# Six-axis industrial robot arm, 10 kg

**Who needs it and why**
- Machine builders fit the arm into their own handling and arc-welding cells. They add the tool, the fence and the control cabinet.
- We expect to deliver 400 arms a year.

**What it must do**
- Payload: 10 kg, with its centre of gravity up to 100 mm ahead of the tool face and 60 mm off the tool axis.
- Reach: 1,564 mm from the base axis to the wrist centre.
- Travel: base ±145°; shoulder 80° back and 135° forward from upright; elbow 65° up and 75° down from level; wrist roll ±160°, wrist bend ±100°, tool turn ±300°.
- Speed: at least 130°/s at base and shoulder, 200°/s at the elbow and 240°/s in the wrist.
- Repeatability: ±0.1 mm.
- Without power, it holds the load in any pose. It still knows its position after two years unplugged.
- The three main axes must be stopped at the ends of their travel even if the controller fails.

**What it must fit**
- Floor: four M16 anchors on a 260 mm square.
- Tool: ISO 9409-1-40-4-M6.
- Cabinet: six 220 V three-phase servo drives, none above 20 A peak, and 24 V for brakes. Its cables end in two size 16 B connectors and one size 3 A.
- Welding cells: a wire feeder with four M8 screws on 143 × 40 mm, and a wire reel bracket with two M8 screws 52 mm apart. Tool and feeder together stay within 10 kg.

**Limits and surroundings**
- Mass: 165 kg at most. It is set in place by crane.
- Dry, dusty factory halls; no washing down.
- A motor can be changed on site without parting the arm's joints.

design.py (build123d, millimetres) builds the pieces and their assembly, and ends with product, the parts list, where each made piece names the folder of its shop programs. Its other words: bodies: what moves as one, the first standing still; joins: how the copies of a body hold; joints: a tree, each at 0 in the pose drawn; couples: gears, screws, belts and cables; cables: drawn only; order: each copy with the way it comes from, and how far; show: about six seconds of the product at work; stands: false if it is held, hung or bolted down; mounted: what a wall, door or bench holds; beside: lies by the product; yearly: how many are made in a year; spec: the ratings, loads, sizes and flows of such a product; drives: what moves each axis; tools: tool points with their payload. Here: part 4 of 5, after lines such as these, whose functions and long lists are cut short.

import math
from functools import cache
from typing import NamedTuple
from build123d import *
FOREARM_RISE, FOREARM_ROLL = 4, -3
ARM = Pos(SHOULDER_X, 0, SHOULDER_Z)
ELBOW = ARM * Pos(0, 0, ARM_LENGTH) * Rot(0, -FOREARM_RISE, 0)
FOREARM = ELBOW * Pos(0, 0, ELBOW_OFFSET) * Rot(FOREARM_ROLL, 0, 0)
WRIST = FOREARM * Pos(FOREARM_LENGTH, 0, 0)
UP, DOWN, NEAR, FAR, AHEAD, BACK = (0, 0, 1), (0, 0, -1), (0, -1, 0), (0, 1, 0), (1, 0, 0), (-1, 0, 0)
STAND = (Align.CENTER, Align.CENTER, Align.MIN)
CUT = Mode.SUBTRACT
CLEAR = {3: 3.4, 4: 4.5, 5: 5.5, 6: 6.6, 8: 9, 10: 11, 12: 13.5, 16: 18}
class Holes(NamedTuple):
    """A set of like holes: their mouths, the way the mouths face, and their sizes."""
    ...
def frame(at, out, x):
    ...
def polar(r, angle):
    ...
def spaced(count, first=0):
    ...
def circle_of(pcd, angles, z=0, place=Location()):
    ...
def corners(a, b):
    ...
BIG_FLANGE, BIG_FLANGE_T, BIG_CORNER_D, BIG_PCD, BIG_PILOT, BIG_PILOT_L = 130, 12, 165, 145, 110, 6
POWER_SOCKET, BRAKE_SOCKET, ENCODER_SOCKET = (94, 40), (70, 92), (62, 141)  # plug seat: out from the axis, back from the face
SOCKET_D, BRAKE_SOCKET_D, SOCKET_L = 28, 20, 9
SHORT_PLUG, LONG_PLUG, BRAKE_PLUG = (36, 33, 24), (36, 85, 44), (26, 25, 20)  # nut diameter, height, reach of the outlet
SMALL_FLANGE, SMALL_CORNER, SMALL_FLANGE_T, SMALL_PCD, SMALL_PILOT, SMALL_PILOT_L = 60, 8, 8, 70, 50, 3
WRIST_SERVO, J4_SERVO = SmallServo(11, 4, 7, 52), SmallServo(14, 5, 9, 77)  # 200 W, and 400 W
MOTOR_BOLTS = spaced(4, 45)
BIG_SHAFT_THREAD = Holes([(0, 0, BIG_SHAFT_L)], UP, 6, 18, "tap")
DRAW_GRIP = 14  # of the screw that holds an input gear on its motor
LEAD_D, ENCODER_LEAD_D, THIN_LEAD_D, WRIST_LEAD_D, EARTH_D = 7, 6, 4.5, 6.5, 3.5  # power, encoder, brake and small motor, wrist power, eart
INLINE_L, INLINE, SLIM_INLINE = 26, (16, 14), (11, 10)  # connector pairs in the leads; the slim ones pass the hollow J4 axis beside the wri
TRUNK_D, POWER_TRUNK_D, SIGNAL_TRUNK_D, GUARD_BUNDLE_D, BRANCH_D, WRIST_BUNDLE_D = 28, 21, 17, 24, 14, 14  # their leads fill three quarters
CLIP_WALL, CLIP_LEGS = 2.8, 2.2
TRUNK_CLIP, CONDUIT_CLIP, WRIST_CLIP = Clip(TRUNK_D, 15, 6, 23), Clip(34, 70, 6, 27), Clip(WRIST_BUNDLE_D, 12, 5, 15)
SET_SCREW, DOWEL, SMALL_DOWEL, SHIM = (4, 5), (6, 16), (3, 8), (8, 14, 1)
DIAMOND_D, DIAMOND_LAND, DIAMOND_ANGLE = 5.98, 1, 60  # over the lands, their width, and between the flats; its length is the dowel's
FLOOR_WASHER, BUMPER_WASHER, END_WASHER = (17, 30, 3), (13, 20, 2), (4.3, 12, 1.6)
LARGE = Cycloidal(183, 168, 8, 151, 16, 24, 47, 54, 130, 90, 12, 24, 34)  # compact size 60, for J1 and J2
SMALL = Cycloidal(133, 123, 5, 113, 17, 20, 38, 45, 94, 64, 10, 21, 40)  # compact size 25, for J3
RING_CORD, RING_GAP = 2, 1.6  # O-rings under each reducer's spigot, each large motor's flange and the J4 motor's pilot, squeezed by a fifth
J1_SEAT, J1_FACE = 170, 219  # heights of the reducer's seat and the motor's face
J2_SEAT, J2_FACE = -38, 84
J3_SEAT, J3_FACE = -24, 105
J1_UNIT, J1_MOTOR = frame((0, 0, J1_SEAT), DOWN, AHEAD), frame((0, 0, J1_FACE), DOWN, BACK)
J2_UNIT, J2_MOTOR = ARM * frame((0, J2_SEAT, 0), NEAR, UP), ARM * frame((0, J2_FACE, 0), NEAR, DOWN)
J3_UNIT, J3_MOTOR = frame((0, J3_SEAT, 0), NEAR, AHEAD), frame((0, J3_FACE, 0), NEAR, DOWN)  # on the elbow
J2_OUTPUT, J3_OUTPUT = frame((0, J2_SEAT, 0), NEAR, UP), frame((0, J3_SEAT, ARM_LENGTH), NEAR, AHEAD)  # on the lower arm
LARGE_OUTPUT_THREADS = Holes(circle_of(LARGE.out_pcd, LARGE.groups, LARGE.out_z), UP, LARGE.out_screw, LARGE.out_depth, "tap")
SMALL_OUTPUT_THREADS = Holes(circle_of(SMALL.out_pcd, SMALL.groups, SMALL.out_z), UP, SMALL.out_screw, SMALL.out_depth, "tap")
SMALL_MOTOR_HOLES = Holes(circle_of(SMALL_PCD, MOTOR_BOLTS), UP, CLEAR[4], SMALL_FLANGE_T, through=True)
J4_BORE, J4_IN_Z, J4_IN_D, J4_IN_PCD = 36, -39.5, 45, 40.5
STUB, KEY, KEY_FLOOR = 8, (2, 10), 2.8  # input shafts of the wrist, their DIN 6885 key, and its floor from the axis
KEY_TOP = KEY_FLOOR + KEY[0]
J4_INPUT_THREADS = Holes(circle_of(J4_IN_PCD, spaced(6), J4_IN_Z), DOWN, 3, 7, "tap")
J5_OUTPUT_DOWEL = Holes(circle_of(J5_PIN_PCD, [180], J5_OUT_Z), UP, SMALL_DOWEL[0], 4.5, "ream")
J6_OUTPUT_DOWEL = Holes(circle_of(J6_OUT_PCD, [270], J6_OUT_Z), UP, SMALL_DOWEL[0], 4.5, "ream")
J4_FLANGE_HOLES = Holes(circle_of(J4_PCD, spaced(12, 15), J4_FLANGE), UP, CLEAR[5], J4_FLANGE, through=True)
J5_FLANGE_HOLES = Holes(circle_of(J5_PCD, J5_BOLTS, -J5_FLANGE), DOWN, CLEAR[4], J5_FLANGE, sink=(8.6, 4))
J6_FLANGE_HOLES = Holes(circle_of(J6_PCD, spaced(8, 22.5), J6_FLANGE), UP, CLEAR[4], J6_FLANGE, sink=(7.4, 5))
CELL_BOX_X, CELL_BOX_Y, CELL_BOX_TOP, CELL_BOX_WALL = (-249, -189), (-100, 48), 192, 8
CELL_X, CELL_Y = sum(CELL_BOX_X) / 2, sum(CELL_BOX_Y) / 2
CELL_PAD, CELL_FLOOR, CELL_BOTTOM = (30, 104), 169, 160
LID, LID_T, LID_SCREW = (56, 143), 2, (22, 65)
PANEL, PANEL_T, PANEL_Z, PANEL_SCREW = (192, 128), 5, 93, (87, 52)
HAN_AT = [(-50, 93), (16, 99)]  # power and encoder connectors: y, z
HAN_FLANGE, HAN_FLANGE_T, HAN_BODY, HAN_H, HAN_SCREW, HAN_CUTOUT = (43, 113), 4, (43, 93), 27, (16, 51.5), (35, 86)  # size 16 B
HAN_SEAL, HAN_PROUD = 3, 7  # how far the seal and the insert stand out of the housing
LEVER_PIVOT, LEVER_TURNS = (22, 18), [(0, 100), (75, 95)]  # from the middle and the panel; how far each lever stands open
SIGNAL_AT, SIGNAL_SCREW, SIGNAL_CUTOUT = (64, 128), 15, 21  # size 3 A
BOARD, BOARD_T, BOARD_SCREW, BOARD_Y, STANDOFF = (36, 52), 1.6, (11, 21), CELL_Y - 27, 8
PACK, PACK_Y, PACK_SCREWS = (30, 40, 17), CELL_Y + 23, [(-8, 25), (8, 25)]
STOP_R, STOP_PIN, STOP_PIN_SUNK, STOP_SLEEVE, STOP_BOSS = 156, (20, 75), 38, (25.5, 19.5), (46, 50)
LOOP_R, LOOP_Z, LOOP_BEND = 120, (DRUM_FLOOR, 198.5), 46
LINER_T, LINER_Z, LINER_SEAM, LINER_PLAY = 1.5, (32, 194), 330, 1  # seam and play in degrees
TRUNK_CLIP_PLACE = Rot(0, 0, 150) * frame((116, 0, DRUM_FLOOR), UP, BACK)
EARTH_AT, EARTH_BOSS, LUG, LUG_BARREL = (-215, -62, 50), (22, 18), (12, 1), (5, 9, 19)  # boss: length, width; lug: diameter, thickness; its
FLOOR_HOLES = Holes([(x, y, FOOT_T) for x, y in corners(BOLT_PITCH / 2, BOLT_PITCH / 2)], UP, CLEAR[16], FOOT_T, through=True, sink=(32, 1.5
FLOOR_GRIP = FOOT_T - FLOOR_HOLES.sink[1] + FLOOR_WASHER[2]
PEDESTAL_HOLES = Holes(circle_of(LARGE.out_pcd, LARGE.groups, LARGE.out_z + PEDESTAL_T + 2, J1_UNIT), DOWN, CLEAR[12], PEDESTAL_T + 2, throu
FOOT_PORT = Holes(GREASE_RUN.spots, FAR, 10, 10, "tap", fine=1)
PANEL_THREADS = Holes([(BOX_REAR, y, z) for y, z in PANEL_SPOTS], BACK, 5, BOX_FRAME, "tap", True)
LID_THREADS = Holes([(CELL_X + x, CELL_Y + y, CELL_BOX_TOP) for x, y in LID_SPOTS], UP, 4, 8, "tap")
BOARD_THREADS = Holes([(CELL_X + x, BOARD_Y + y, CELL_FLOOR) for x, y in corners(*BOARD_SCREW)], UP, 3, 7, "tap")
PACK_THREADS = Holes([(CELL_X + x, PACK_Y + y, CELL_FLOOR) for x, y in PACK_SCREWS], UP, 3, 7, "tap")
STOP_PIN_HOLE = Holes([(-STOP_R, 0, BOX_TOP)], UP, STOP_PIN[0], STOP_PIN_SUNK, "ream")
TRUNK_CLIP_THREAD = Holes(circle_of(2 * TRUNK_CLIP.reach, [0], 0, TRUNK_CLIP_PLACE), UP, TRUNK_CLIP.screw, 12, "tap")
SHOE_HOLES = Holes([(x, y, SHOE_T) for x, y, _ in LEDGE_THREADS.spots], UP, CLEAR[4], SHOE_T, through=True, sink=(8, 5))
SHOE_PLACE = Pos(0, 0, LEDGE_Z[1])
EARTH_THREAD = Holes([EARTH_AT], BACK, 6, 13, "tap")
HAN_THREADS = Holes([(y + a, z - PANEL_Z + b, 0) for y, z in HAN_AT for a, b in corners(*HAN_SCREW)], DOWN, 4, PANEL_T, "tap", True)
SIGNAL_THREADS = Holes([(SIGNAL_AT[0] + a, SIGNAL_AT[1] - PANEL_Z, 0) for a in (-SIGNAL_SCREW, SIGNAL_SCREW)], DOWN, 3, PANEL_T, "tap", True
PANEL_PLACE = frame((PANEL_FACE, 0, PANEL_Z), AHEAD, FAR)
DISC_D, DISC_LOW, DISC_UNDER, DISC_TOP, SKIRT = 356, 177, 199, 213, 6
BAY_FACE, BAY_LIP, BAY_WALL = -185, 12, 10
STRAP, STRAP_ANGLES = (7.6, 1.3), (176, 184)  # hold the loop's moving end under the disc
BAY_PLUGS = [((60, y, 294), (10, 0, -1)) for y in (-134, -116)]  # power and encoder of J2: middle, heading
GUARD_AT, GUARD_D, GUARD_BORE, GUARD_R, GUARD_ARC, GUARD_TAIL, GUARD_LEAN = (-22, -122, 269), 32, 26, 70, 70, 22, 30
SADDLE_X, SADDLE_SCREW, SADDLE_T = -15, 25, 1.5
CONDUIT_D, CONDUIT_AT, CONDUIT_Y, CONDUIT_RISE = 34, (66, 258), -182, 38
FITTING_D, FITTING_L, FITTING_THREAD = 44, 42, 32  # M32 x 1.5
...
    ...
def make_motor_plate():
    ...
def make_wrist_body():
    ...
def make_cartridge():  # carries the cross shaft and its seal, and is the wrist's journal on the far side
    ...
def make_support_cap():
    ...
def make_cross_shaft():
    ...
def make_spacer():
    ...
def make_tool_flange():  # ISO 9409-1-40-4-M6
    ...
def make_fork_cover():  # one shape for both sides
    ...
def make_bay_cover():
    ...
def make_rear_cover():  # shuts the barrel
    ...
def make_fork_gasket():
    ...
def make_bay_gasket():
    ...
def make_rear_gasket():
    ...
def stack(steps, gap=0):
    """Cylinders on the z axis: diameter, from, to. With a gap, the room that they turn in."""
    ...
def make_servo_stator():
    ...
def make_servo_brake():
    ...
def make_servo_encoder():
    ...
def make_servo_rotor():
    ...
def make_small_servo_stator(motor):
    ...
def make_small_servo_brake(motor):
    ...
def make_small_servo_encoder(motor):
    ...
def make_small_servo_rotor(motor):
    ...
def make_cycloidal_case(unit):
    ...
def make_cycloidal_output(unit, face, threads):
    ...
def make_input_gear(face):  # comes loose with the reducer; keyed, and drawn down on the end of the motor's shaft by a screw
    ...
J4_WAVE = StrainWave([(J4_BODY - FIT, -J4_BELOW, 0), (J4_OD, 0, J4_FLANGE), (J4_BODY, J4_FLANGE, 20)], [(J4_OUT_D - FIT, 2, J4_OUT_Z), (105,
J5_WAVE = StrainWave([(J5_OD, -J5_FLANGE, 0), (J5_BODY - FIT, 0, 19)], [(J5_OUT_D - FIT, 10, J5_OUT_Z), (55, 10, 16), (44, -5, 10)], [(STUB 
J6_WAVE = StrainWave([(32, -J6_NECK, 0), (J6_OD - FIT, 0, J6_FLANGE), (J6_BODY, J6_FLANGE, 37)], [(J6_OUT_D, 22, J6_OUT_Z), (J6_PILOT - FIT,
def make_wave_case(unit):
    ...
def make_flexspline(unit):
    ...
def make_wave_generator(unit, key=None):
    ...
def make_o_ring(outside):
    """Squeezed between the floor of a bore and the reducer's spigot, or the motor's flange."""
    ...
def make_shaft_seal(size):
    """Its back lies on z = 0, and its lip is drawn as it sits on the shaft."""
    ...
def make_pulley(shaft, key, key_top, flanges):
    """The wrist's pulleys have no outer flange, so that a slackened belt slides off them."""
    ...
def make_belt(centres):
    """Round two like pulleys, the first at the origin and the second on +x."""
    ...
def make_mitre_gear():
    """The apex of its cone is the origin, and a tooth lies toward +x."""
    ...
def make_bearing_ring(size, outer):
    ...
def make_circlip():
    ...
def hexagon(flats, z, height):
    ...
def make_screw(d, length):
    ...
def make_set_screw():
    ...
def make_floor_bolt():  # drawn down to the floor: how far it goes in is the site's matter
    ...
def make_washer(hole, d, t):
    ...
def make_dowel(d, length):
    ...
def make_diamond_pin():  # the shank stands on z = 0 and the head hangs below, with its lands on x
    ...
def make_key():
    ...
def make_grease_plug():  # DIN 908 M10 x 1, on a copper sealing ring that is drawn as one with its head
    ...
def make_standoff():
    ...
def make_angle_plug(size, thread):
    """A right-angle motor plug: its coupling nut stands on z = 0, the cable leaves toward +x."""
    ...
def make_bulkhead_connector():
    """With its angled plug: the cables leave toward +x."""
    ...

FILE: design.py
@cache
def make_conduit_fitting():
    with BuildPart() as fitting:
        add(hexagon(FITTING_D - 3, 0, 8))
        add(stack([(FITTING_THREAD, -12, 0), (FITTING_D - 4, 8, FITTING_L), (FITTING_D, 13, FITTING_L - 5), (FITTING_D, FITTING_L - 3.5, FITTING_L)]))
        for angle in spaced(4, 45):  # the latches that hold the conduit's corrugations, each in its window
            with BuildSketch(Plane((*polar(FITTING_D / 2, angle), FITTING_LATCH[0]), x_dir=UP, z_dir=(*polar(1, angle), 0))):
                Rectangle(*FITTING_LATCH[1])
                with Locations((-1.5, 0)):
                    Rectangle(FITTING_LATCH[1][0] - 3, FITTING_LATCH[1][1] - 5, mode=CUT)
            extrude(amount=-3, mode=CUT)
        Hole(13)
        add(rod((0, 0, FITTING_L), DOWN, CONDUIT_D + 0.5, 28), mode=CUT)
    return fitting.part


@cache
def make_lock_nut():
    with BuildPart() as nut:
        add(hexagon(36, 0, 4))
        Hole(FITTING_THREAD / 2)
    return nut.part


def guard_point(angle):
    """On the middle of the spring guard, which runs from x = GUARD_TAIL back to the origin and then bends toward -z."""
    x, z = polar(GUARD_R, 90 + angle)
    return x, 0, z - GUARD_R


def make_spring_guard():
    with BuildSketch(across(0)) as ring:
        Circle(GUARD_D / 2)
        Circle(GUARD_BORE / 2, mode=CUT)
    with BuildPart() as guard:
        extrude(ring.sketch, amount=GUARD_TAIL)
        revolve(ring.sketch.faces(), Axis((0, 0, -GUARD_R), NEAR), GUARD_ARC)
    return guard.part


@cache
def make_saddle():
    """Half of a two-piece pipe clip; its ears lie on z = 0."""
    # Its rubber lining, which squeezes the guard, is drawn as one with the steel
    with BuildPart() as saddle:
        with BuildSketch(side(-6)):
            Circle(GUARD_D / 2 + SADDLE_T)
            Rectangle(2 * SADDLE_SCREW + 12, 2 * SADDLE_T)
            Circle(GUARD_D / 2, mode=CUT)
            split(bisect_by=Plane.ZX)
        extrude(amount=-12)
        with Locations((-SADDLE_SCREW, 0), (SADDLE_SCREW, 0)):
            Hole(CLEAR[5] / 2)
    return saddle.part


@cache
def make_p_clip(clip):
    """Its legs lie on z = 0 and reach toward +x; the cable runs along y."""
    # Its rubber lining, which squeezes the cable, is drawn as one with the steel
    with BuildPart() as band:
        with BuildSketch(side(0)):
            Rectangle(clip.reach + 6, CLIP_LEGS, align=(Align.MIN, Align.MIN))
            with Locations((0, clip.rise)):
                Circle(clip.rise)
                Circle(clip.d / 2, mode=CUT)
        extrude(amount=clip.width / 2, both=True)
        fillet(band.edges().filter_by(Axis.Z).group_by(Axis.X)[-1], 4)
        with Locations((clip.reach, 0)):
            Hole(CLEAR[clip.screw] / 2)
    return band.part


def make_conduit_clip():
    """Its foot lies on z = 0; the conduit runs along y, and the branch leaves toward -x through a rubber seal."""
    clip, (rib, rib_w) = CONDUIT_CLIP, TEE_RIB
    middle = Vector(0, TEE_AT, clip.rise)
    with BuildPart() as tee:
        with BuildSketch():
            SlotCenterToCenter(2 * clip.reach, CLIP_PAD[1] - 2)
            with Locations((-clip.reach, 0), (clip.reach, 0)):
                Circle(CLEAR[clip.screw] / 2, mode=CUT)
        extrude(amount=TEE_FOOT)
        add(rod(middle - (0, clip.width / 2, 0), FAR, 2 * clip.rise, clip.width))
        add(rod(middle, BACK, *TEE_BRANCH))
        add(rod(middle - (0, clip.width / 2, 0), FAR, clip.d, clip.width), mode=CUT)
        for y in (way * (clip.width / 2 - k * TEE_RIB_PITCH) for way in (-1, 1) for k in (1, 2, 3)):
            with BuildSketch(Plane(middle + (0, y, 0), z_dir=FAR)):
                Circle(clip.d / 2)
                Circle(rib / 2, mode=CUT)
            extrude(amount=rib_w / 2, both=True)
        add(rod(middle, BACK, EARTH_D, TEE_BRANCH[1]), mode=CUT)
    return tee.part


@cache
def make_trunk_strap():
    """Drawn tight round both trunks and a web of the turret's disc, whose top is z = 0."""
    (width, t), half, low = STRAP, POWER_TRUNK_D / 2, LOOP_Z[1] - POWER_TRUNK_D - SIGNAL_TRUNK_D - DISC_TOP
    with BuildPart() as strap:
        with BuildSketch(side(0)):
            add(outline([(-half - t, low - t, 10 + t), (half + t, low - t, 10 + t), (half + t, t, 2 + t), (-half - t, t, 2 + t)]))
            add(outline([(-half, low, 10), (half, low, 10), (half, 0, 2), (-half, 0, 2)]), mode=CUT)
        extrude(amount=width / 2, both=True)
        add(block((-4, 4), (-5.5, 5.5), (0, 6)))
    return strap.part


@cache
def make_earth_lug():
    """Its ring lies on z = 0, and the wire enters from +x."""
    (d, t), (barrel, start, end) = LUG, LUG_BARREL
    with BuildPart() as lug:
        Cylinder(d / 2, t, align=STAND)
        add(block((0, start + 2), (-barrel / 2, barrel / 2), (0, t)))
        add(rod((start, 0, barrel / 2 + 0.2), AHEAD, barrel, end - start))
        Hole(3.2)
    return lug.part


@cache
def make_cable_tie(bundle):
    with BuildPart() as tie:
        Cylinder(bundle / 2 + 1.3, 4.8)
        with Locations((bundle / 2 + 2.8, 0)):
            Box(5.6, 8, 7.9)
        Hole(bundle / 2)
    return tie.part


@cache
def make_connector_housing():
    """Bulkhead housing, size 16 B, with a pair of pins for each lever."""
    with BuildPart() as housing:
        with BuildSketch():
            RectangleRounded(*HAN_FLANGE, 4)
            with Locations(*corners(*HAN_SCREW)):
                Circle(CLEAR[4] / 2, mode=CUT)
        extrude(amount=HAN_FLANGE_T)
        with BuildSketch():
            RectangleRounded(*HAN_BODY, 5)
        extrude(amount=HAN_H)
        for way in (-1, 1):
            add(rod((-HAN_BODY[0] / 2 - 4, way * LEVER_PIVOT[0], LEVER_PIVOT[1]), AHEAD, 6, HAN_BODY[0] + 8))
        with BuildSketch():
            RectangleRounded(*HAN_CUTOUT, 3)
        extrude(amount=HAN_H, mode=CUT)
    return housing.part


@cache
def make_connector_seal():
    with BuildPart() as seal:
        with BuildSketch(level(HAN_H)):
            RectangleRounded(HAN_BODY[0] - 1, HAN_BODY[1] - 1, 5)
            RectangleRounded(*HAN_CUTOUT, 3, mode=CUT)
        extrude(amount=HAN_SEAL)
    return seal.part


@cache
def make_connector_insert(rows, columns, pin):
    with BuildPart() as insert:
        with BuildSketch(level(HAN_H - 19)):
            RectangleRounded(*HAN_CUTOUT, 3)
        extrude(amount=19 + HAN_PROUD)
        with BuildSketch(level(HAN_H - 19)):
            RectangleRounded(HAN_CUTOUT[0] - 3, HAN_CUTOUT[1] - 12, 2)
        extrude(amount=-HAN_H + 11)
        with Locations((0, 0, HAN_H + HAN_PROUD)):
            with GridLocations(24 / columns, 68 / rows, columns, rows):
                Hole(pin / 2, 8)
    return insert.part


@cache
def make_connector_lever():
    """The steel stirrup of a locking lever. It pivots about x and reaches along +y."""
    inner = HAN_BODY[0] / 2 + 0.5
    with BuildPart() as lever:
        with BuildSketch(across(-inner - 2)):
            add(outline([(-8, -7, 6), (36, -5, 2), (36, 6, 2), (13, 7, 5), (10, 19, 4), (-6, 19, 3), (-6, 13, 2), (2, 12, 2), (1, 7, 2), (-8, 7, 5)]))
            Circle(3, mode=CUT)
        extrude(amount=2 * inner + 4)
        add(block((-inner, inner), (-20, 34), (-20, 30)), mode=CUT)
    return lever.part


@cache
def make_lever_grip():
    half = HAN_BODY[0] / 2 + 4.5
    with BuildPart() as grip:
        extrude(across(-half) * outline([(27, -7, 2), (39, -7, 3), (45, 8, 2), (42, 12, 2), (37, 8, 2), (27, 8, 2)]), amount=2 * half)
        add(block((4 - half, half - 4), (20, 34), (-20, 30)), mode=CUT)
        add(make_connector_lever(), mode=CUT)
    return grip.part


def make_signal_connector():
    """Size 3 A, with its lid standing open."""
    with BuildPart() as connector:
        with BuildSketch():
            RectangleRounded(2 * SIGNAL_SCREW + 10, 27, 5)
            with Locations((-SIGNAL_SCREW, 0), (SIGNAL_SCREW, 0)):
                Circle(CLEAR[3] / 2, mode=CUT)
        extrude(amount=3)
        with BuildSketch():
            RectangleRounded(23, 24, 3)
        extrude(amount=24)
        add(block((-8, 8), (10, 26), (16, 23)))
        with BuildSketch(side(40)):
            with Locations((0, 33)):
                RectangleRounded(32, 36, 3)
        extrude(amount=17)
        Hole(SIGNAL_CUTOUT / 2 - 2)
    return connector.part


def make_battery_pack():
    with BuildPart() as pack:
        with BuildSketch():
            RectangleRounded(*PACK[:2], 3)
        extrude(amount=PACK[2])
        fillet(pack.faces().sort_by(Axis.Z)[-1].edges(), 2)
        with BuildSketch():
            with Locations((0, PACK_SCREWS[0][1] - 3)):
                RectangleRounded(PACK[0] - 4, 14, 2)
            with Locations(*PACK_SCREWS):
                Circle(CLEAR[3] / 2, mode=CUT)
        extrude(amount=2)
    return pack.part


@cache
def make_inline_connector(size):
    """A mated pair of latching nylon housings; the leads enter along z."""
    width, height = size
    with BuildPart() as pair:
        Box(width - 2, height - 4, INLINE_L)
        Box(width, height - 2, 10)
        with Locations((0, height / 2 - 0.5, 3)):
            Box(4, 3, 12)
    return pair.part


# ---------------------------------------------------------------- where the pieces stand
HALF_TOOTH = 180 / PULLEY_TEETH
BIG_MOTORS = [J1_MOTOR, J2_MOTOR, ELBOW * J3_MOTOR]
BIG_UNITS = [J1_UNIT, J2_UNIT, ELBOW * J3_UNIT]
BIG_FACES = [J1_FACE - J1_SEAT, J2_FACE - J2_SEAT, J3_FACE - J3_SEAT]
INPUT_GEARS = [motor * Pos(0, 0, face) for motor, face in zip(BIG_MOTORS, BIG_FACES)]
O_RINGS = [place * Pos(0, 0, -unit.pilot_l - RING_GAP / 2) for place, unit in zip(BIG_UNITS, (LARGE, LARGE, SMALL))]
MOTOR_O_RINGS = [motor * Pos(0, 0, RING_GAP / 2) for motor in BIG_MOTORS]
SMALL_MOTORS = [ELBOW * J4_MOTOR, WRIST * J5_MOTOR, WRIST * J6_MOTOR]
SMALL_ROTORS = [SMALL_MOTORS[0] * Rot(0, 0, 90 - 180 / PINION_TEETH), *(motor * Rot(0, 0, HALF_TOOTH) for motor in SMALL_MOTORS[1:])]
J4_GEAR, J4_PINION = ELBOW * J4_UNIT * Pos(0, 0, J4_IN_Z - GEAR_W), SMALL_ROTORS[0] * Pos(0, 0, PINION_Z)
TUBE = FOREARM * Pos(TUBE_X, 0, 0)
J4_HUB, GEAR_CASE = FOREARM * TUBE_AXIS * Pos(0, 0, J4_OUT), ELBOW * GEAR_CASE_PLACE
CROSS = WRIST * CROSS_AXIS
J5_INPUT, J6_INPUT = WRIST * J5_UNIT * Rot(0, 0, HALF_TOOTH), WRIST * J6_UNIT * Rot(0, 0, 180 / MITRE_TEETH)
MOTOR_PULLEYS = [rotor * Pos(0, 0, PULLEY_Y - WEB_Y[0] + MOTOR_PLATE_T) for rotor in SMALL_ROTORS[1:]]
WRIST_PULLEYS = [J5_INPUT * Rot(180, 0, 0) * Pos(0, 0, PULLEY_Y - WEB_Y[0]), CROSS * Pos(0, 0, PULLEY_Y)]
MITRE_GEARS = [CROSS, J6_INPUT * Pos(0, 0, -J6_SEAT)]
BELTS = [WRIST * frame((J5_MOTOR_X, -BELT_Y, 0), NEAR, AHEAD), WRIST * frame((J6_MOTOR_X, BELT_Y, 0), FAR, AHEAD)]
CROSS_BEARINGS = [CROSS * Pos(0, 0, y) for y in (CROSS_Y[2], CLIP_Y - CROSS_BEARING[2])]
SET_SCREWS = [hub * frame((r + SET_SCREW[1], 0, z), AHEAD, UP) for hub, r, z in [(J4_PINION * Rot(0, 0, 90), J4_SERVO.shaft / 2, PINION_HUB[1] / 2), *[(p, WRIST_SERVO.key_top, PULLEY_HUB[1] / 2) for p in MOTOR_PULLEYS], *[(p, KEY_TOP, PULLEY_HUB[1] / 2) for p in WRIST_PULLEYS], *[(p, KEY_TOP, MITRE_SCREW) for p in MITRE_GEARS]]]
KEYS = [hub * frame((KEY_FLOOR, 0, z), AHEAD, UP) for hubs, z in ((WRIST_PULLEYS, PULLEY_KEY - PULLEY_Y), (MITRE_GEARS, MITRE_KEY)) for hub in hubs]
SHIMS = [gear * Pos(0, 0, MITRE_BACK) for gear in MITRE_GEARS]  # chosen in steps of 0.1 to set the mesh
DOWELS = [place * holes.seats(-DOWEL[1] / 2)[0] for place, holes in ((ELBOW * RING_PLACE, RING_REAR_DOWELS), (TUBE, TUBE_DOWEL))]
DIAMOND_PINS = [  # the press holds each by its flats, with the lands square to the line to its spigot or dowel
    *[place * Pos(unit.dowel().spots[0]) for place, unit in ((J1_UNIT, LARGE), (ARM * J2_OUTPUT, LARGE), (ARM * J3_OUTPUT, SMALL))],
    ELBOW * frame(BARREL_DOWEL.spots[0], BACK, UP),
    ELBOW * RING_PLACE * Pos(RING_REAR_DOWELS.spots[1]),
    J4_HUB * frame((*J4_HUB_REAR_DOWEL.spots[0][:2], 0), UP, FAR),
    J4_HUB * frame(J4_HUB_DOWEL.spots[0], DOWN, FAR),
]
SMALL_DOWELS = [WRIST * place * holes.seats(-SMALL_DOWEL[1] / 2)[0] for place, holes in ((J5_UNIT, J5_OUTPUT_DOWEL), (J6_UNIT, J6_OUTPUT_DOWEL))]
# The three large reducers, the J4 gear case and the wrist's gear room are closed chambers, filled with NLGI 00 molybdenum grease.
# Each has two plugs, one to fill by and one to vent, which are reached on the installed robot. The strain wave units come sealed and greased.
# Liquid gasket seals the faces of the three large outputs, the two discs, the gear case, the J4 gear, the cartridge and the strain wave units
GREASE_PLUGS = [
    *FOOT_PORT.seats(), ARM * SHOULDER_DISC_PLACE * Pos(0, 0, DISC_T), ARM * ELBOW_DISC_PLACE * Pos(0, 0, DISC_T), *J1_PORT.seats(), *J2_PORT.seats(), ELBOW * J3_PORT.seats()[0],
    *[GEAR_CASE * seat for seat in GEAR_CASE_PORTS.seats()], *[WRIST * seat for seat in WRIST_PORTS.seats()],
]
COVER_PLACE = ARM * frame((0, ARM_OUTSIDE, sum(FOLDS) / 2), NEAR, AHEAD)
REAR_STOP_PLACE, FRONT_STOP_PLACE = frame((REAR_STOP_X, BAY_FACE, ROOF), NEAR, AHEAD), frame(FRONT_STOP_AT, NEAR, AHEAD)
JUNCTION_PLACE = ELBOW * frame((PAD_X, PAD_Y - BOX_GASKET_GAP - JUNCTION[2], PAD_Z), FAR, AHEAD)
FITTINGS = [BRACKET_PLACE * frame((0, 0, BRACKET_Y - CONDUIT_Y), FAR, AHEAD), ELBOW * frame((PAD_X, FITTING_Y, PAD_Z - JUNCTION[1] / 2), DOWN, AHEAD)]
LOCK_NUTS = [fitting * Pos(0, 0, -t - 4) for fitting, t in zip(FITTINGS, (BRACKET_T, JUNCTION_T))]
GUARD_PLACE = Pos(*GUARD_AT) * Rot(GUARD_LEAN, 0, 0)
SADDLES = [frame((SADDLE_X, *GUARD_AT[1:]), out, UP) for out in (FAR, NEAR)]
HOUSINGS = [PANEL_PLACE * Pos(y, z - PANEL_Z) * Rot(0, 180, 0) for y, z in HAN_AT]
LEVERS = [housing * Rot(0, 0, end) * Pos(0, *LEVER_PIVOT) * Rot(turn, 0, 0) for housing, turns in zip(HOUSINGS, LEVER_TURNS) for end, turn in zip((180, 0), turns)]
SIGNAL_PLACE = PANEL_PLACE * Pos(SIGNAL_AT[0], SIGNAL_AT[1] - PANEL_Z) * Rot(0, 180, 0)
BOARD_PLACE, PACK_PLACE = Pos(CELL_X, BOARD_Y, CELL_FLOOR + STANDOFF), Pos(CELL_X, PACK_Y, CELL_FLOOR)
BULKHEAD = ELBOW * frame(OUTLET_AT, FAR, DOWN)
EARTH_LUGS = [place * frame(holes.spots[0], holes.out, lead) for place, holes, lead in ((Location(), EARTH_THREAD, UP), (Location(), TURRET_EARTH, UP), (ARM, ARM_EARTH, UP), (ELBOW, ELBOW_EARTH, BACK), (WRIST, FORK_EARTH, AHEAD))] + [ELBOW * frame(ELBOW_EARTH.spots[1], NEAR, BACK)]
WRIST_CLIPS = [ELBOW * BARREL_CLIP_PLACE, WRIST * FORK_CLIP_PLACE]
STRAPS = [Rot(0, 0, angle) * Pos(LOOP_R, 0, DISC_TOP) for angle in STRAP_ANGLES]


def plug_places(*sockets):
    """On each large motor, with the outlet toward the motor's -y."""
    return [[motor * frame((reach, 0, -back), AHEAD, NEAR) for reach, back in sockets] for motor in BIG_MOTORS]


MAIN_PLUGS, BRAKE_PLUGS = plug_places(POWER_SOCKET, ENCODER_SOCKET), [plugs[0] for plugs in plug_places(BRAKE_SOCKET)]
BIG_MOTOR_SEATS = Holes(circle_of(BIG_PCD, MOTOR_BOLTS), UP, CLEAR[8], BIG_FLANGE_T).backs()
HERE = Location()
INLINE_PLUGS = [place * Plane(at, z_dir=heading).location for place, plugs in ((HERE, BAY_PLUGS), (ELBOW, BARREL_PLUGS), (ELBOW, BOX_PLUGS), (WRIST, FORK_PLUGS)) for at, heading in plugs]
J2_PLUG, J3_PLUG, J4_PLUG, BOX_PLUG, FORK_PLUG = 0, 2, 4, 6, 10  # where each group begins; a power pair is followed by its encoder pair
TIES = [Plane(at, z_dir=heading).location for at, heading in BAY_BUNDLE[1:-1]]
FORK_COVERS, BAY_COVER_PLACE, REAR_COVER_PLACE = [Pos(240, y, FOAM_T) for y in (345, 450)], Pos(240, 305, FOAM_T), Pos(50, 590, FOAM_T)
UNDER_COVER = Pos(0, 0, -FOAM_T)

# All screws are ISO 4762, class 12.9. They and the set screws go in with medium threadlocker
SCREWS = {  # by what they hold: thread, length, link, frame, seats
    "J1 output": (12, 40, "base", HERE, PEDESTAL_HOLES.seats()),
    "trunk clip": (6, 12, "base", HERE, TRUNK_CLIP_THREAD.seats(CLIP_LEGS)),
    "ledge shoe": (4, 10, "base", SHOE_PLACE, SHOE_HOLES.seats()),
    **{f"{link} earth": (6, 12, link, lug, [Pos(0, 0, LUG[1])]) for link, lug in zip(("base", "turret", "lower arm", "elbow", "forearm"), EARTH_LUGS)},
    "wrist loom earth": (6, 12, "elbow", EARTH_LUGS[5], [Pos(0, 0, LUG[1])]),
    **{f"J{k} draw": (6, 30, f"J{k} rotor", motor, BIG_SHAFT_THREAD.seats(DRAW_GRIP)) for k, motor in enumerate(BIG_MOTORS, 1)},
    "connector plate": (5, 12, "base", HERE, PANEL_THREADS.seats(PANEL_T)),
    "connectors": (4, 8, "base", PANEL_PLACE, HAN_THREADS.seats(HAN_FLANGE_T)),
    "signal connector": (3, 6, "base", PANEL_PLACE, SIGNAL_THREADS.seats(3)),
    "board": (3, 6, "base", HERE, BOARD_THREADS.seats(STANDOFF + BOARD_T)),
    "battery": (3, 6, "base", HERE, PACK_THREADS.seats(2)),
    "lid": (4, 8, "base", HERE, LID_THREADS.seats(LID_T)),
    "J1 case": (8, 40, "turret", J1_UNIT, case_holes(LARGE).seats()),
    "J1 motor": (8, 25, "turret", J1_MOTOR, BIG_MOTOR_SEATS),
    "J2 case": (8, 40, "turret", J2_UNIT, case_holes(LARGE).seats()),
    "J2 motor": (8, 25, "turret", J2_MOTOR, BIG_MOTOR_SEATS),
    "saddle": (5, 12, "turret", HERE, SADDLE_THREADS.seats(2 * SADDLE_T)),
    "bracket": (5, 12, "turret", HERE, BRACKET_THREADS.seats(BRACKET_T)),
    "rear stop": (6, 20, "turret", REAR_STOP_PLACE, REAR_STOP_HOLE.seats()),

    "front stop": (6, 50, "turret", FRONT_STOP_PLACE, FRONT_STOP_HOLES.seats()),
    "J2 output": (12, 55, "lower arm", ARM * SHOULDER_DISC_PLACE, SHOULDER_DISC_HOLES.seats()),
    "J3 output": (10, 45, "lower arm", ARM * ELBOW_DISC_PLACE, ELBOW_DISC_HOLES.seats()),
    "cover": (5, 12, "lower arm", ARM, COVER_THREADS.seats(COVER_T)),
    "conduit clip": (6, 16, "lower arm", ARM, CONDUIT_CLIP_THREADS.seats(TEE_FOOT)),
    "J3 case": (5, 30, "elbow", BIG_UNITS[2], case_holes(SMALL).seats()),
    "J3 motor": (8, 25, "elbow", BIG_MOTORS[2], BIG_MOTOR_SEATS),
    "bumpers": (12, 16, "elbow", ELBOW, BUMPER_HOLES.seats(BUMPER[1] + BUMPER_WASHER[2])),
    "junction box": (5, 12, "elbow", ELBOW, JUNCTION_THREADS.seats(BOX_GASKET_GAP + JUNCTION_T)),
    "ring": (6, 25, "elbow", ELBOW * RING_PLACE, RING_HOLES.seats()),
    "J4 case": (5, 20, "elbow", ELBOW * J4_UNIT, J4_FLANGE_HOLES.seats()),
    "gear case": (5, 30, "elbow", GEAR_CASE, GEAR_CASE_HOLES.backs()),
    "barrel clip": (5, 12, "elbow", ELBOW, BARREL_CLIP_THREAD.seats(CLIP_LEGS)),
    "J4 motor": (4, 16, "elbow", SMALL_MOTORS[0], SMALL_MOTOR_HOLES.backs()),
    "J4 gear": (3, 16, "J4 input", J4_GEAR, GEAR_HOLES.seats()),
    "J4 output": (5, 16, "forearm", J4_HUB, J4_HUB_HOLES.seats()),
    "tube": (6, 30, "forearm", TUBE, TUBE_HOLES.backs(CLAMP_RING_T)),
    "fork clip": (5, 12, "forearm", WRIST, FORK_CLIP_THREAD.seats(CLIP_LEGS)),
    "fork": (6, 35, "forearm", WRIST, FORK_HOLES.backs()),
    "J5 case": (4, 12, "forearm", WRIST * J5_UNIT, J5_FLANGE_HOLES.seats()),
    "cap": (4, 10, "forearm", CROSS, CAP_HOLES.seats()),
    "J5 motor": (4, 12, "forearm", SMALL_MOTORS[1], SMALL_MOTOR_HOLES.backs()),
    "J6 motor": (4, 12, "forearm", SMALL_MOTORS[2], SMALL_MOTOR_HOLES.backs()),
    "J5 plate": (4, 12, "forearm", WRIST, NEAR_WEB_THREADS.backs(MOTOR_PLATE_T)),
    "J6 plate": (4, 12, "forearm", WRIST, FAR_WEB_THREADS.backs(MOTOR_PLATE_T)),
    "J5 output": (5, 12, "wrist", WRIST, WRIST_HOLES.seats()),
    "cartridge": (4, 12, "wrist", CROSS, CARTRIDGE_HOLES.seats()),
    "J6 case": (4, 12, "wrist", WRIST * J6_UNIT, J6_FLANGE_HOLES.seats()),
    "cross shaft": (4, 10, "cross shaft", WRIST_PULLEYS[1], [Pos(0, 0, PULLEY_L + END_WASHER[2])]),
    "tool flange": (3, 16, "tool", WRIST * TOOL_PLACE, TOOL_HOLES.seats()),
    **{use: (d, length, "base", place, holes.seats(length - SHELL_T - FOAM_T)) for use, d, length, place, holes in (
        ("near fork cover", 4, 8, FORK_COVERS[0], FORK_COVER_HOLES),
        ("far fork cover", 4, 8, FORK_COVERS[1], FORK_COVER_HOLES),
        ("bay cover", 5, 12, BAY_COVER_PLACE, BAY_COVER_HOLES),
        ("rear cover", 4, 10, REAR_COVER_PLACE, REAR_COVER_HOLES),
    )},
}


def screws_of_size(d, length):
    """Every screw of one size: what it holds, and its place."""
    return [(use, place * seat) for use, (*size, _, place, seats) in SCREWS.items() if size == [d, length] for seat in seats]


def screws(d, length):
    return [place * make_screw(d, length) for _, place in screws_of_size(d, length)]


if __name__ == "__main__":
    assembly = Compound(children=[
        HERE * make_base(),  # Base-1
        PANEL_PLACE * make_connector_plate(),  # Connector plate-1
        STOP_PIN_HOLE.seats(-STOP_PIN_SUNK)[0] * make_stop_pin(),  # Stop pin-1
        STOP_PIN_HOLE.seats()[0] * make_stop_sleeve(),  # Stop sleeve-1
        SHOE_PLACE * make_ledge_shoe(),  # Ledge shoe-1
        Rot(0, 0, LINER_SEAM) * make_drum_liner(),  # Drum liner-1
        Pos(CELL_X, CELL_Y, CELL_BOX_TOP) * make_battery_lid(),  # Battery lid-1
        BOARD_PLACE * make_battery_board(),  # Battery board-1
        HERE * make_turret(),  # Turret-1
        REAR_STOP_PLACE * make_rear_stop(),  # Rear stop-1
        FRONT_STOP_PLACE * make_front_stop(),  # Front stop-1
        BRACKET_PLACE * make_harness_bracket(),  # Harness bracket-1
        ARM * make_lower_arm(),  # Lower arm-1
        COVER_PLACE * make_arm_cover(),  # Arm cover-1
        ARM * SHOULDER_DISC_PLACE * make_shoulder_disc(),  # Shoulder disc-1
        ARM * ELBOW_DISC_PLACE * make_elbow_disc(),  # Elbow disc-1
        ELBOW * make_elbow_housing(),  # Elbow housing-1
        *[ELBOW * seat * make_bumper() for seat in BUMPER_HOLES.seats()],  # Bumper
        *[ELBOW * seat * make_bumper_post() for seat in BUMPER_HOLES.seats()],  # Bumper post
        JUNCTION_PLACE * make_junction_box(),  # Junction box-1
        JUNCTION_PLACE * Pos(0, JUNCTION[1] / 2) * Rot(90, 0, 0) * make_gland_plate(),  # Gland plate-1
        JUNCTION_PLACE * Rot(0, 0, 180) * Pos(0, JUNCTION[1] / 2) * Rot(90, 0, 0) * make_roof_plate(),  # Roof plate-1
        ELBOW * frame((PAD_X, PAD_Y, PAD_Z), NEAR, AHEAD) * make_box_gasket(),  # Box gasket-1
        ELBOW * RING_PLACE * make_j4_ring(),  # J4 ring-1
        GEAR_CASE * make_gear_case(),  # Gear case-1
        J4_GEAR * make_j4_gear(),  # J4 gear-1
        J4_PINION * make_j4_pinion(),  # J4 pinion-1
        J4_HUB * make_j4_hub(),  # J4 hub-1
        J4_HUB * Pos(0, 0, J4_HUB_T - SLEEVE_FLANGE[1]) * make_cable_sleeve(),  # Cable sleeve-1
        TUBE * TUBE_AXIS * Pos(0, 0, TUBE_FLOOR) * make_clamp_ring(),  # Clamp ring-1
        TUBE * make_forearm_tube(),  # Forearm tube-1
        WRIST * make_fork(),  # Fork-1
        *[place * make_motor_plate() for place in SMALL_MOTORS[1:]],  # Motor plate
        WRIST * make_wrist_body(),  # Wrist body-1
        CROSS * make_cartridge(),  # Cartridge-1
        CROSS * make_support_cap(),  # Support cap-1
        CROSS * make_cross_shaft(),  # Cross shaft-1
        *[place * Pos(0, 0, CROSS_BEARING[2]) * make_spacer() for place in CROSS_BEARINGS],  # Spacer
        WRIST * TOOL_PLACE * make_tool_flange(),  # Tool flange-1
        *[place * make_fork_cover() for place in FORK_COVERS],  # Fork cover
        *[place * UNDER_COVER * make_fork_gasket() for place in FORK_COVERS],  # Fork gasket
        BAY_COVER_PLACE * make_bay_cover(),  # Bay cover-1
        BAY_COVER_PLACE * UNDER_COVER * make_bay_gasket(),  # Bay gasket-1
        REAR_COVER_PLACE * make_rear_cover(),  # Rear cover-1
        REAR_COVER_PLACE * UNDER_COVER * make_rear_gasket(),  # Rear gasket-1
        *[place * make_servo_stator() for place in BIG_MOTORS],  # Servo stator
        *[place * make_servo_brake() for place in BIG_MOTORS],  # Servo brake
        *[place * make_servo_encoder() for place in BIG_MOTORS],  # Servo encoder
        *[place * make_servo_rotor() for place in BIG_MOTORS],  # Servo rotor
        SMALL_MOTORS[0] * make_small_servo_stator(J4_SERVO),  # J4 servo stator-1
        SMALL_MOTORS[0] * make_small_servo_brake(J4_SERVO),  # J4 servo brake-1
        SMALL_MOTORS[0] * make_small_servo_encoder(J4_SERVO),  # J4 servo encoder-1
        SMALL_ROTORS[0] * make_small_servo_rotor(J4_SERVO),  # J4 servo rotor-1
        *[place * make_small_servo_stator(WRIST_SERVO) for place in SMALL_MOTORS[1:]],  # Small servo stator
        *[place * make_small_servo_brake(WRIST_SERVO) for place in SMALL_MOTORS[1:]],  # Small servo brake
        *[place * make_small_servo_encoder(WRIST_SERVO) for place in SMALL_MOTORS[1:]],  # Small servo encoder
        *[place * make_small_servo_rotor(WRIST_SERVO) for place in SMALL_ROTORS[1:]],  # Small servo rotor
        J1_UNIT * make_cycloidal_case(LARGE),  # J1 reducer case-1
        J1_UNIT * make_cycloidal_output(LARGE, BIG_FACES[0], LARGE_OUTPUT_THREADS),  # J1 reducer output-1
        INPUT_GEARS[0] * make_input_gear(BIG_FACES[0]),  # J1 input gear-1
        J2_UNIT * make_cycloidal_case(LARGE),  # J2 reducer case-1
        ARM * J2_OUTPUT * make_cycloidal_output(LARGE, BIG_FACES[1], LARGE_OUTPUT_THREADS),  # J2 reducer output-1
        INPUT_GEARS[1] * make_input_gear(BIG_FACES[1]),  # J2 input gear-1
        BIG_UNITS[2] * make_cycloidal_case(SMALL),  # J3 reducer case-1
        ARM * J3_OUTPUT * make_cycloidal_output(SMALL, BIG_FACES[2], SMALL_OUTPUT_THREADS),  # J3 reducer output-1
        INPUT_GEARS[2] * make_input_gear(BIG_FACES[2]),  # J3 input gear-1
        ELBOW * J4_UNIT * make_wave_case(J4_WAVE),  # J4 reducer case-1
        ELBOW * J4_UNIT * Rot(0, 0, FOREARM_ROLL) * make_flexspline(J4_WAVE),  # J4 flexspline-1
        ELBOW * J4_UNIT * make_wave_generator(J4_WAVE),  # J4 wave generator-1
        WRIST * J5_UNIT * make_wave_case(J5_WAVE),  # J5 reducer case-1
        WRIST * J5_UNIT * make_flexspline(J5_WAVE),  # J5 flexspline-1
        J5_INPUT * make_wave_generator(J5_WAVE, WEB_Y[0] - PULLEY_KEY),  # J5 wave generator-1
        WRIST * J6_UNIT * make_wave_case(J6_WAVE),  # J6 reducer case-1
        WRIST * J6_UNIT * make_flexspline(J6_WAVE),  # J6 flexspline-1
        J6_INPUT * make_wave_generator(J6_WAVE, MITRE_KEY - J6_SEAT),  # J6 wave generator-1
        *[place * make_o_ring(LARGE.pilot) for place in O_RINGS[:2]],  # Large O-ring
        O_RINGS[2] * make_o_ring(SMALL.pilot),  # Small O-ring-1
        *[place * make_o_ring(BIG_PILOT + 2 * RING_CORD) for place in MOTOR_O_RINGS],  # Motor O-ring
        SMALL_MOTORS[0] * Pos(0, 0, SMALL_PILOT_L + RING_GAP / 2) * make_o_ring(SMALL_PILOT),  # Gear case O-ring-1
        GEAR_CASE * Pos(0, 0, GEAR_CASE_FLOOR - SEAL_SEAT.depth) * make_shaft_seal(SEAL),  # Shaft seal-1
        CROSS * Pos(0, 0, CARTRIDGE_Y[0] + CROSS_SEAL[2]) * Rot(180, 0, 0) * make_shaft_seal(CROSS_SEAL),  # Wrist seal-1
        *[place * make_pulley(WRIST_SERVO.shaft, WRIST_SERVO.key, WRIST_SERVO.key_top, 2) for place in MOTOR_PULLEYS],  # Motor pulley
        *[place * make_pulley(STUB, KEY[0], KEY_TOP, 1) for place in WRIST_PULLEYS],  # Wrist pulley
        BELTS[0] * make_belt(-J5_MOTOR_X),  # J5 belt-1
        BELTS[1] * make_belt(-J6_MOTOR_X),  # J6 belt-1
        *[place * make_mitre_gear() for place in MITRE_GEARS],  # Mitre gear
        *[place * make_bearing_ring(CROSS_BEARING, False) for place in CROSS_BEARINGS],  # Shaft bearing inner ring
        *[place * make_bearing_ring(CROSS_BEARING, True) for place in CROSS_BEARINGS],  # Shaft bearing outer ring
        CROSS * Pos(0, 0, CARTRIDGE_Y[3]) * make_bearing_ring(SUPPORT_BEARING, False),  # Support bearing inner ring-1
        CROSS * Pos(0, 0, CARTRIDGE_Y[3]) * make_bearing_ring(SUPPORT_BEARING, True),  # Support bearing outer ring-1
        CROSS * Pos(0, 0, CLIP_Y) * make_circlip(),  # Circlip-1
        WRIST_PULLEYS[1] * Pos(0, 0, PULLEY_L) * make_washer(*END_WASHER),  # End washer-1
        *[place * make_set_screw() for place in SET_SCREWS],  # Set screw
        *[place * make_key() for place in KEYS],  # Key
        *[place * make_washer(*SHIM) for place in SHIMS],  # Shim
        *[place * make_dowel(*DOWEL) for place in DOWELS],  # Dowel
        *[place * make_diamond_pin() for place in DIAMOND_PINS],  # Diamond pin
        *[place * make_dowel(*SMALL_DOWEL) for place in SMALL_DOWELS],  # Small dowel
        *[place * make_grease_plug() for place in GREASE_PLUGS],  # Grease plug
        *[ELBOW * seat * make_washer(*BUMPER_WASHER) for seat in BUMPER_HOLES.seats(BUMPER[1])],  # Bumper washer
        *[seat * make_washer(*FLOOR_WASHER) for seat in FLOOR_HOLES.seats()],  # Floor washer
        *[seat * make_floor_bolt() for seat in FLOOR_HOLES.seats(FLOOR_WASHER[2])],  # Floor bolt
        *[seat * make_standoff() for seat in BOARD_THREADS.seats()],  # Standoff
        PACK_PLACE * make_battery_pack(),  # Battery pack-1
        *[place * make_connector_housing() for place in HOUSINGS],  # Connector housing
        *[place * make_connector_seal() for place in HOUSINGS],  # Connector seal
        HOUSINGS[0] * make_connector_insert(10, 4, 2.5),  # Power insert-1
        HOUSINGS[1] * make_connector_insert(12, 6, 1.6),  # Encoder insert-1
        *[place * make_connector_lever() for place in LEVERS],  # Connector lever
        *[place * make_lever_grip() for place in LEVERS],  # Lever grip
        SIGNAL_PLACE * make_signal_connector(),  # Signal connector-1
        *[place * make_angle_plug(SHORT_PLUG, SOCKET_D) for place in MAIN_PLUGS[0]],  # Short motor plug
        *[place * make_angle_plug(LONG_PLUG, SOCKET_D) for place in MAIN_PLUGS[1] + MAIN_PLUGS[2]],  # Long motor plug
        *[place * make_angle_plug(BRAKE_PLUG, BRAKE_SOCKET_D) for place in BRAKE_PLUGS],  # Brake plug
        BULKHEAD * make_bulkhead_connector(),  # Bulkhead connector-1
        *[place * make_conduit_fitting() for place in FITTINGS],  # Conduit fitting
        *[place * make_lock_nut() for place in LOCK_NUTS],  # Lock nut
        GUARD_PLACE * make_spring_guard(),  # Spring guard-1
        *[place * make_saddle() for place in SADDLES],  # Saddle
        *[place * make_cable_tie(BUNDLE_D) for place in TIES],  # Cable tie
        *[place * make_trunk_strap() for place in STRAPS],  # Trunk strap

        TRUNK_CLIP_PLACE * make_p_clip(TRUNK_CLIP),  # Trunk clip-1
        ARM * CONDUIT_CLIP_PLACE * make_conduit_clip(),  # Conduit clip-1
        *[place * make_p_clip(WRIST_CLIP) for place in WRIST_CLIPS],  # Wrist clip
        *[place * make_earth_lug() for place in EARTH_LUGS],  # Earth lug
        *[place * make_inline_connector(INLINE) for place in INLINE_PLUGS[:BOX_PLUG:2]],  # Inline connector
        *[place * make_inline_connector(SLIM_INLINE) for place in INLINE_PLUGS[BOX_PLUG::2]],  # Wrist connector
        *[place * make_inline_connector(SLIM_INLINE) for place in INLINE_PLUGS[1::2]],  # Encoder connector
        *screws(3, 6),  # Screw M3x6
        *screws(3, 16),  # Screw M3x16
        *screws(4, 8),  # Screw M4x8
        *screws(4, 10),  # Screw M4x10
        *screws(4, 12),  # Screw M4x12
        *screws(4, 16),  # Screw M4x16
        *screws(5, 12),  # Screw M5x12
        *screws(5, 16),  # Screw M5x16
        *screws(5, 20),  # Screw M5x20
        *screws(5, 30),  # Screw M5x30
        *screws(6, 12),  # Screw M6x12
        *screws(6, 16),  # Screw M6x16
        *screws(6, 20),  # Screw M6x20
        *screws(6, 25),  # Screw M6x25
        *screws(6, 30),  # Screw M6x30
        *screws(6, 35),  # Screw M6x35
        *screws(6, 50),  # Screw M6x50
        *screws(8, 25),  # Screw M8x25
        *screws(8, 40),  # Screw M8x40
        *screws(10, 45),  # Screw M10x45
        *screws(12, 16),  # Screw M12x16
        *screws(12, 40),  # Screw M12x40
        *screws(12, 55),  # Screw M12x55
    ])


# ---------------------------------------------------------------- the product
PAINT, SHELL, BLACK, ANODISED, AMBER = "#b2bacb paint", "#b2bacb plastic", "#16171a paint", "#1b1b1f anodised", "#9e6632 plastic"
RATIOS = {"J1": 105, "J2": 121, "J3": 81, "J4": 50, "J5": 80, "J6": 80}
BIG_SERVO = "AC servo motor 1.5 kW 220 V, 130 flange, 7.2 N m at 2000 rpm, 3000 rpm at most, with 24 V brake of 16 N m, shaft seal and 17-bit multi-turn encoder"
MIDDLE_SERVO = "AC servo motor 400 W 220 V, 60 flange, 1.27 N m at 3000 rpm, 5000 rpm at most, with 24 V brake of 1.3 N m, shaft seal and 17-bit multi-turn encoder"
SMALL_SERVO = "AC servo motor 200 W 220 V, 60 flange, 0.64 N m at 3000 rpm, 5000 rpm at most, with 24 V brake of 1.3 N m, shaft seal and 17-bit multi-turn encoder"
REDUCERS = {
    "J1": "compact cycloidal reducer size 60, 105 to 1, 600 N m, with main bearings and lip seal",
    "J2": "compact cycloidal reducer size 60, 121 to 1, 600 N m, with main bearings and lip seal",
    "J3": "compact cycloidal reducer size 25, 81 to 1, 245 N m, with main bearings and lip seal",
    "J4": "strain wave reducer, hollow unit size 32, 50 to 1, 76 N m, with crossed roller bearing for 580 N m",
    "J5": "strain wave reducer, shaft unit size 17, 80 to 1, 29 N m, with crossed roller bearing",
    "J6": "strain wave reducer, shaft unit size 14, 80 to 1, 10 N m, with crossed roller bearing",
}
HAN = "heavy-duty connector, bulkhead housing size 16 B with two levers and crimp insert, 250 V 10 A"


def spot(place, point=(0, 0, 0)):
    return [round(v, 3) for v in (place * Pos(*point)).position]


def way(place, direction=UP):
    return [round(v, 6) for v in (place * Pos(*direction)).position - place.position]


def some(name, *numbers):
    return [f"{name}-{k}" for k in numbers]


def holding(use):
    d, length = SCREWS[use][:2]
    return [f"Screw M{d}x{length}-{k}" for k, (what, _) in enumerate(screws_of_size(d, length), 1) if what == use]


def screws_on(link):
    return [name for use, row in SCREWS.items() if row[2] == link for name in holding(use)]


def servo(k, kind="Servo"):
    return [f"{kind} {part}-{k}" for part in ("stator", "brake", "encoder")]


def made(name, material, finish, **more):
    return {name: {"folder": name.lower().replace(" ", "_"), "material": material, "finish": finish, **more}}


def bought(name, what, material, finish, grams, **more):
    return {name: {"bought": what, "material": material, "finish": finish, "grams": grams, **more}}


def thread(male, d, pitch, start, end):
    return {"male": male, "d": d, "pitch": pitch, "from": list(start), "to": list(end)}


def socket_thread(place, d):
    return [thread(True, d, 1.5, (place[0], 0, -place[1]), (place[0] + SOCKET_L, 0, -place[1]))]


def plug_thread(d):
    return [thread(False, d, 1.5, (0, 0, 0), (0, 0, SOCKET_L + 1))]


def cycloidal(joint, grams, threads):
    parts = zip(("reducer case", "reducer output", "input gear"), grams, ([], threads.threads(), []))
    return {f"{joint} {part}": {"bought": REDUCERS[joint], "material": "steel", "finish": "steel", "grams": g, "threads": t} for part, g, t in parts}


def strain_wave(joint, grams, unit, input_threads=()):
    parts = zip(("reducer case", "flexspline", "wave generator"), grams, ([], unit.threads.threads(), list(input_threads)))
    return {f"{joint} {part}": {"bought": REDUCERS[joint], "material": "steel", "finish": "steel", "grams": g, "threads": t} for part, g, t in parts}


PIECES = {
    **made("Base", "cast iron", PAINT),
    **made("Connector plate", "mild steel S235", BLACK),
    **made("Stop pin", "structural steel S355", "blackened steel"),
    **made("Stop sleeve", "TPU", AMBER),
    **made("Ledge shoe", "acetal (POM)", "white plastic"),
    **made("Drum liner", "acetal (POM)", "white plastic", flexible=True),
    **made("Battery lid", "steel DC01", BLACK),
    **made("Battery board", "FR4", "green"),
    **made("Turret", "aluminium A356", PAINT),
    **made("Rear stop", "TPU", AMBER),  # the stops and bumpers are polyurethane of 95 Shore A
    **made("Front stop", "TPU", AMBER),
    **made("Harness bracket", "mild steel S235", "blackened steel"),
    **made("Lower arm", "aluminium A356", PAINT),
    **made("Arm cover", "aluminium 5052-H32", PAINT),
    **made("Shoulder disc", "structural steel S355", "blackened steel"),
    **made("Elbow disc", "mild steel S235", "blackened steel"),
    **made("Elbow housing", "aluminium A356", PAINT, inside="aluminium"),
    **made("Bumper", "TPU", AMBER),
    **made("Bumper post", "structural steel S355", "blackened steel"),
    **made("Junction box", "aluminium 5052-H32", PAINT),
    **made("Gland plate", "aluminium 5052-H32", PAINT),
    **made("Roof plate", "aluminium 5052-H32", PAINT),
    **made("Box gasket", "rubber NBR", "black rubber"),
    **made("J4 ring", "aluminium 6061-T6", ANODISED),
    **made("Gear case", "aluminium 6061-T6", "aluminium"),
    **made("J4 gear", "alloy steel 42CrMo4", "steel"),
    **made("J4 pinion", "alloy steel 42CrMo4", "steel"),
    **made("J4 hub", "aluminium 7075-T6", ANODISED),
    **made("Clamp ring", "mild steel S235", "blackened steel"),
    **made("Cable sleeve", "acetal (POM)", "white plastic"),
    **made("Forearm tube", "aluminium A356", PAINT),
    **made("Fork", "aluminium A356", PAINT, inside="aluminium"),
    **made("Motor plate", "mild steel S235", "blackened steel"),
    **made("Wrist body", "aluminium 6061-T6", PAINT),
    **made("Cartridge", "steel C45", "steel"),
    **made("Support cap", "aluminium 6061-T6", "aluminium"),
    **made("Cross shaft", "alloy steel 42CrMo4", "steel"),
    **made("Spacer", "free-cutting steel 11SMnPb30", "steel"),
    **made("Tool flange", "steel C45", "blackened steel"),
    **made("Fork cover", "ABS V0", SHELL),
    **made("Bay cover", "ABS V0", SHELL),
    **made("Rear cover", "aluminium 5052-H32", PAINT),
    **{k: v for name in ("Fork", "Bay", "Rear") for k, v in made(f"{name} gasket", "foam", "black rubber").items()},
    **bought("Servo stator", BIG_SERVO, "aluminium and steel", BLACK, 3700, threads=socket_thread(POWER_SOCKET, SOCKET_D)),
    **bought("Servo brake", BIG_SERVO, "steel", BLACK, 1600, threads=socket_thread(BRAKE_SOCKET, BRAKE_SOCKET_D)),
    **bought("Servo encoder", BIG_SERVO, "aluminium", BLACK, 400, threads=socket_thread(ENCODER_SOCKET, SOCKET_D)),
    **bought("Servo rotor", BIG_SERVO, "steel", "steel", 1700, threads=BIG_SHAFT_THREAD.threads()),
    **bought("J4 servo stator", MIDDLE_SERVO, "aluminium and steel", BLACK, 950),
    **bought("J4 servo brake", MIDDLE_SERVO, "steel", BLACK, 380),
    **bought("J4 servo encoder", MIDDLE_SERVO, "PBT", "black plastic", 70),
    **bought("J4 servo rotor", MIDDLE_SERVO, "steel", "steel", 350),
    **bought("Small servo stator", SMALL_SERVO, "aluminium and steel", BLACK, 650),
    **bought("Small servo brake", SMALL_SERVO, "steel", BLACK, 380),
    **bought("Small servo encoder", SMALL_SERVO, "PBT", "black plastic", 70),
    **bought("Small servo rotor", SMALL_SERVO, "steel", "steel", 220),
    **cycloidal("J1", (3300, 5600, 300), LARGE_OUTPUT_THREADS),
    **cycloidal("J2", (3300, 5600, 450), LARGE_OUTPUT_THREADS),
    **cycloidal("J3", (1400, 2400, 450), SMALL_OUTPUT_THREADS),
    **strain_wave("J4", (2000, 1660, 700), J4_WAVE, J4_INPUT_THREADS.threads()),
    **strain_wave("J5", (400, 220, 80), J5_WAVE),
    **strain_wave("J6", (380, 200, 60), J6_WAVE),
    "Large O-ring": {"bought": f"ORING {LARGE.pilot - 2 * RING_CORD}x{RING_CORD}", "material": "rubber NBR"},
    "Small O-ring": {"bought": f"ORING {SMALL.pilot - 2 * RING_CORD}x{RING_CORD}", "material": "rubber NBR"},
    "Motor O-ring": {"bought": f"ORING {BIG_PILOT}x{RING_CORD}", "material": "rubber NBR"},
    "Gear case O-ring": {"bought": f"ORING {SMALL_PILOT - 2 * RING_CORD}x{RING_CORD}", "material": "rubber NBR"},
    **bought("Shaft seal", "rotary shaft seal {} x {} x {}, type A, nbr".format(*SEAL), "rubber NBR", "black rubber", 7),
    **bought("Wrist seal", "rotary shaft seal {} x {} x {}, type A, nbr".format(*CROSS_SEAL), "rubber NBR", "black rubber", 3),
    **bought("Motor pulley", f"timing pulley HTD 3M with long hub, {PULLEY_TEETH} teeth, for a 9 mm belt, keyed bore {WRIST_SERVO.shaft}", "aluminium 6061", ANODISED, 22, threads=pulley_thread(WRIST_SERVO.shaft).threads()),
    **bought("Wrist pulley", f"timing pulley HTD 3M with long hub, {PULLEY_TEETH} teeth, for a 9 mm belt, one flange, keyed bore {STUB}", "aluminium 6061", ANODISED, 25, threads=pulley_thread(STUB).threads()),
    **bought("J5 belt", f"timing belt round-tooth 3 mm, 9 wide, endless, {belt_teeth(-J5_MOTOR_X)} teeth", "rubber", "black rubber", 7, flexible=True),
    **bought("J6 belt", f"timing belt round-tooth 3 mm, 9 wide, endless, {belt_teeth(-J6_MOTOR_X)} teeth", "rubber", "black rubber", 10, flexible=True),
    **bought("Mitre gear", f"mitre gear module {MITRE_MODULE}, {MITRE_TEETH} teeth, keyed bore {STUB}, case-hardened", "hardened steel", "steel", 40, threads=MITRE_THREAD.threads()),
    "Shaft bearing inner ring": {"bought": "BEARING 6900"},  # the sealed kind, 2RS
    "Shaft bearing outer ring": {"bought": "BEARING 6900"},
    **bought("Support bearing inner ring", "sealed ball bearing 6806-2RS, 30 x 42 x 7", "bearing steel", "ground steel", 10),
    **bought("Support bearing outer ring", "sealed ball bearing 6806-2RS, 30 x 42 x 7", "bearing steel", "ground steel", 15),
    **bought("Circlip", "bore circlip DIN 472 22 x 1", "spring steel", "blackened steel", 1, flexible=True),
    **bought("End washer", "thick washer DIN 7349 M4, 12 x 1.6, zinc steel", "mild steel", "zinc steel", 1),
    "Set screw": {"bought": "ISO4026 M{}x{}".format(*SET_SCREW)},
    **bought("Key", f"parallel key DIN6885 A {KEY[0]} x {KEY[0]} x {KEY[1]}, steel C45", "steel C45", "bright steel", 0.3),
    **bought("Shim", "shim ring {} x {} x {}, steel, DIN 988".format(*SHIM), "steel", "bright steel", 0.8),
    **{name: {"bought": "ISO2338 {}x{}".format(*size)} for name, size in (("Dowel", DOWEL), ("Small dowel", SMALL_DOWEL))},
    **bought("Diamond pin", f"locating pin with diamond head {DIAMOND_D}, press shank {DOWEL[0]} p6, {DOWEL[1]} long, hardened and ground", "hardened steel", "ground steel", 3),
    **bought("Grease plug", "screw plug DIN908 M10x1 with sealing ring, brass, hexagon socket 5", "brass", "brass", 8, threads=[thread(True, 10, 1, (0, 0, 0), (0, 0, -DISC_T))]),
    **bought("Bumper washer", "small washer ISO 7092 M12, {1} x {2}, blackened steel".format(*BUMPER_WASHER), "mild steel", "blackened steel", 3),
    "Floor washer": {"bought": "ISO7089 M16"},
    **bought("Floor bolt", "hexagon head screw M16, class 8.8, for floor anchors", "steel", "zinc steel", 110, threads=[thread(True, 16, 2, (0, 0, 0), (0, 0, -FLOOR_GRIP))]),
    **bought("Standoff", "brass board post M3, 8 high, with a 6 mm stud", "brass", "brass", 2, threads=[thread(True, 3, 0.5, (0, 0, 0), (0, 0, -6)), thread(False, 3, 0.5, (0, 0, STANDOFF), (0, 0, STANDOFF - 6))]),
    **bought("Battery pack", "encoder backup battery pack 3.6 V 3.3 Ah, primary lithium, fused, with lead and plug", "ABS", "#5a2a8a plastic", 32),
    **bought("Connector housing", HAN, "aluminium", "#c9c9c4 paint", 110),
    **bought("Connector seal", HAN, "rubber NBR", "black rubber", 3),
    **bought("Power insert", HAN, "PC", "#d9d4c0 plastic", 80),
    **bought("Encoder insert", HAN, "PC", "#d9d4c0 plastic", 80),
    **bought("Connector lever", HAN, "stainless steel", "stainless steel", 25),
    **bought("Lever grip", HAN, "PC", "#34477f plastic", 10),
    **bought("Signal connector", "heavy-duty connector size 3 A, 12 poles, 24 V, with hinged lid", "zinc", "#b9b9b6 paint", 90),
    **bought("Short motor plug", "right-angle circular plug, shell size 18, keyed, 500 V 23 A", "aluminium", BLACK, 70, threads=plug_thread(SOCKET_D)),
    **bought("Long motor plug", "right-angle circular plug, shell size 18, long back shell, keyed, 500 V 23 A", "aluminium", BLACK, 120, threads=plug_thread(SOCKET_D)),
    **bought("Brake plug", "right-angle circular plug, shell size 12, keyed, 24 V 5 A", "aluminium", BLACK, 30, threads=plug_thread(BRAKE_SOCKET_D)),
    **bought("Bulkhead connector", f"circular bulkhead connector M{OUTLET_D} x 1.5 with right-angle plug, keyed, 250 V 20 A", "brass", "nickel", 150, threads=[thread(True, OUTLET_D, 1.5, (0, 0, 0), (0, 0, -12))]),
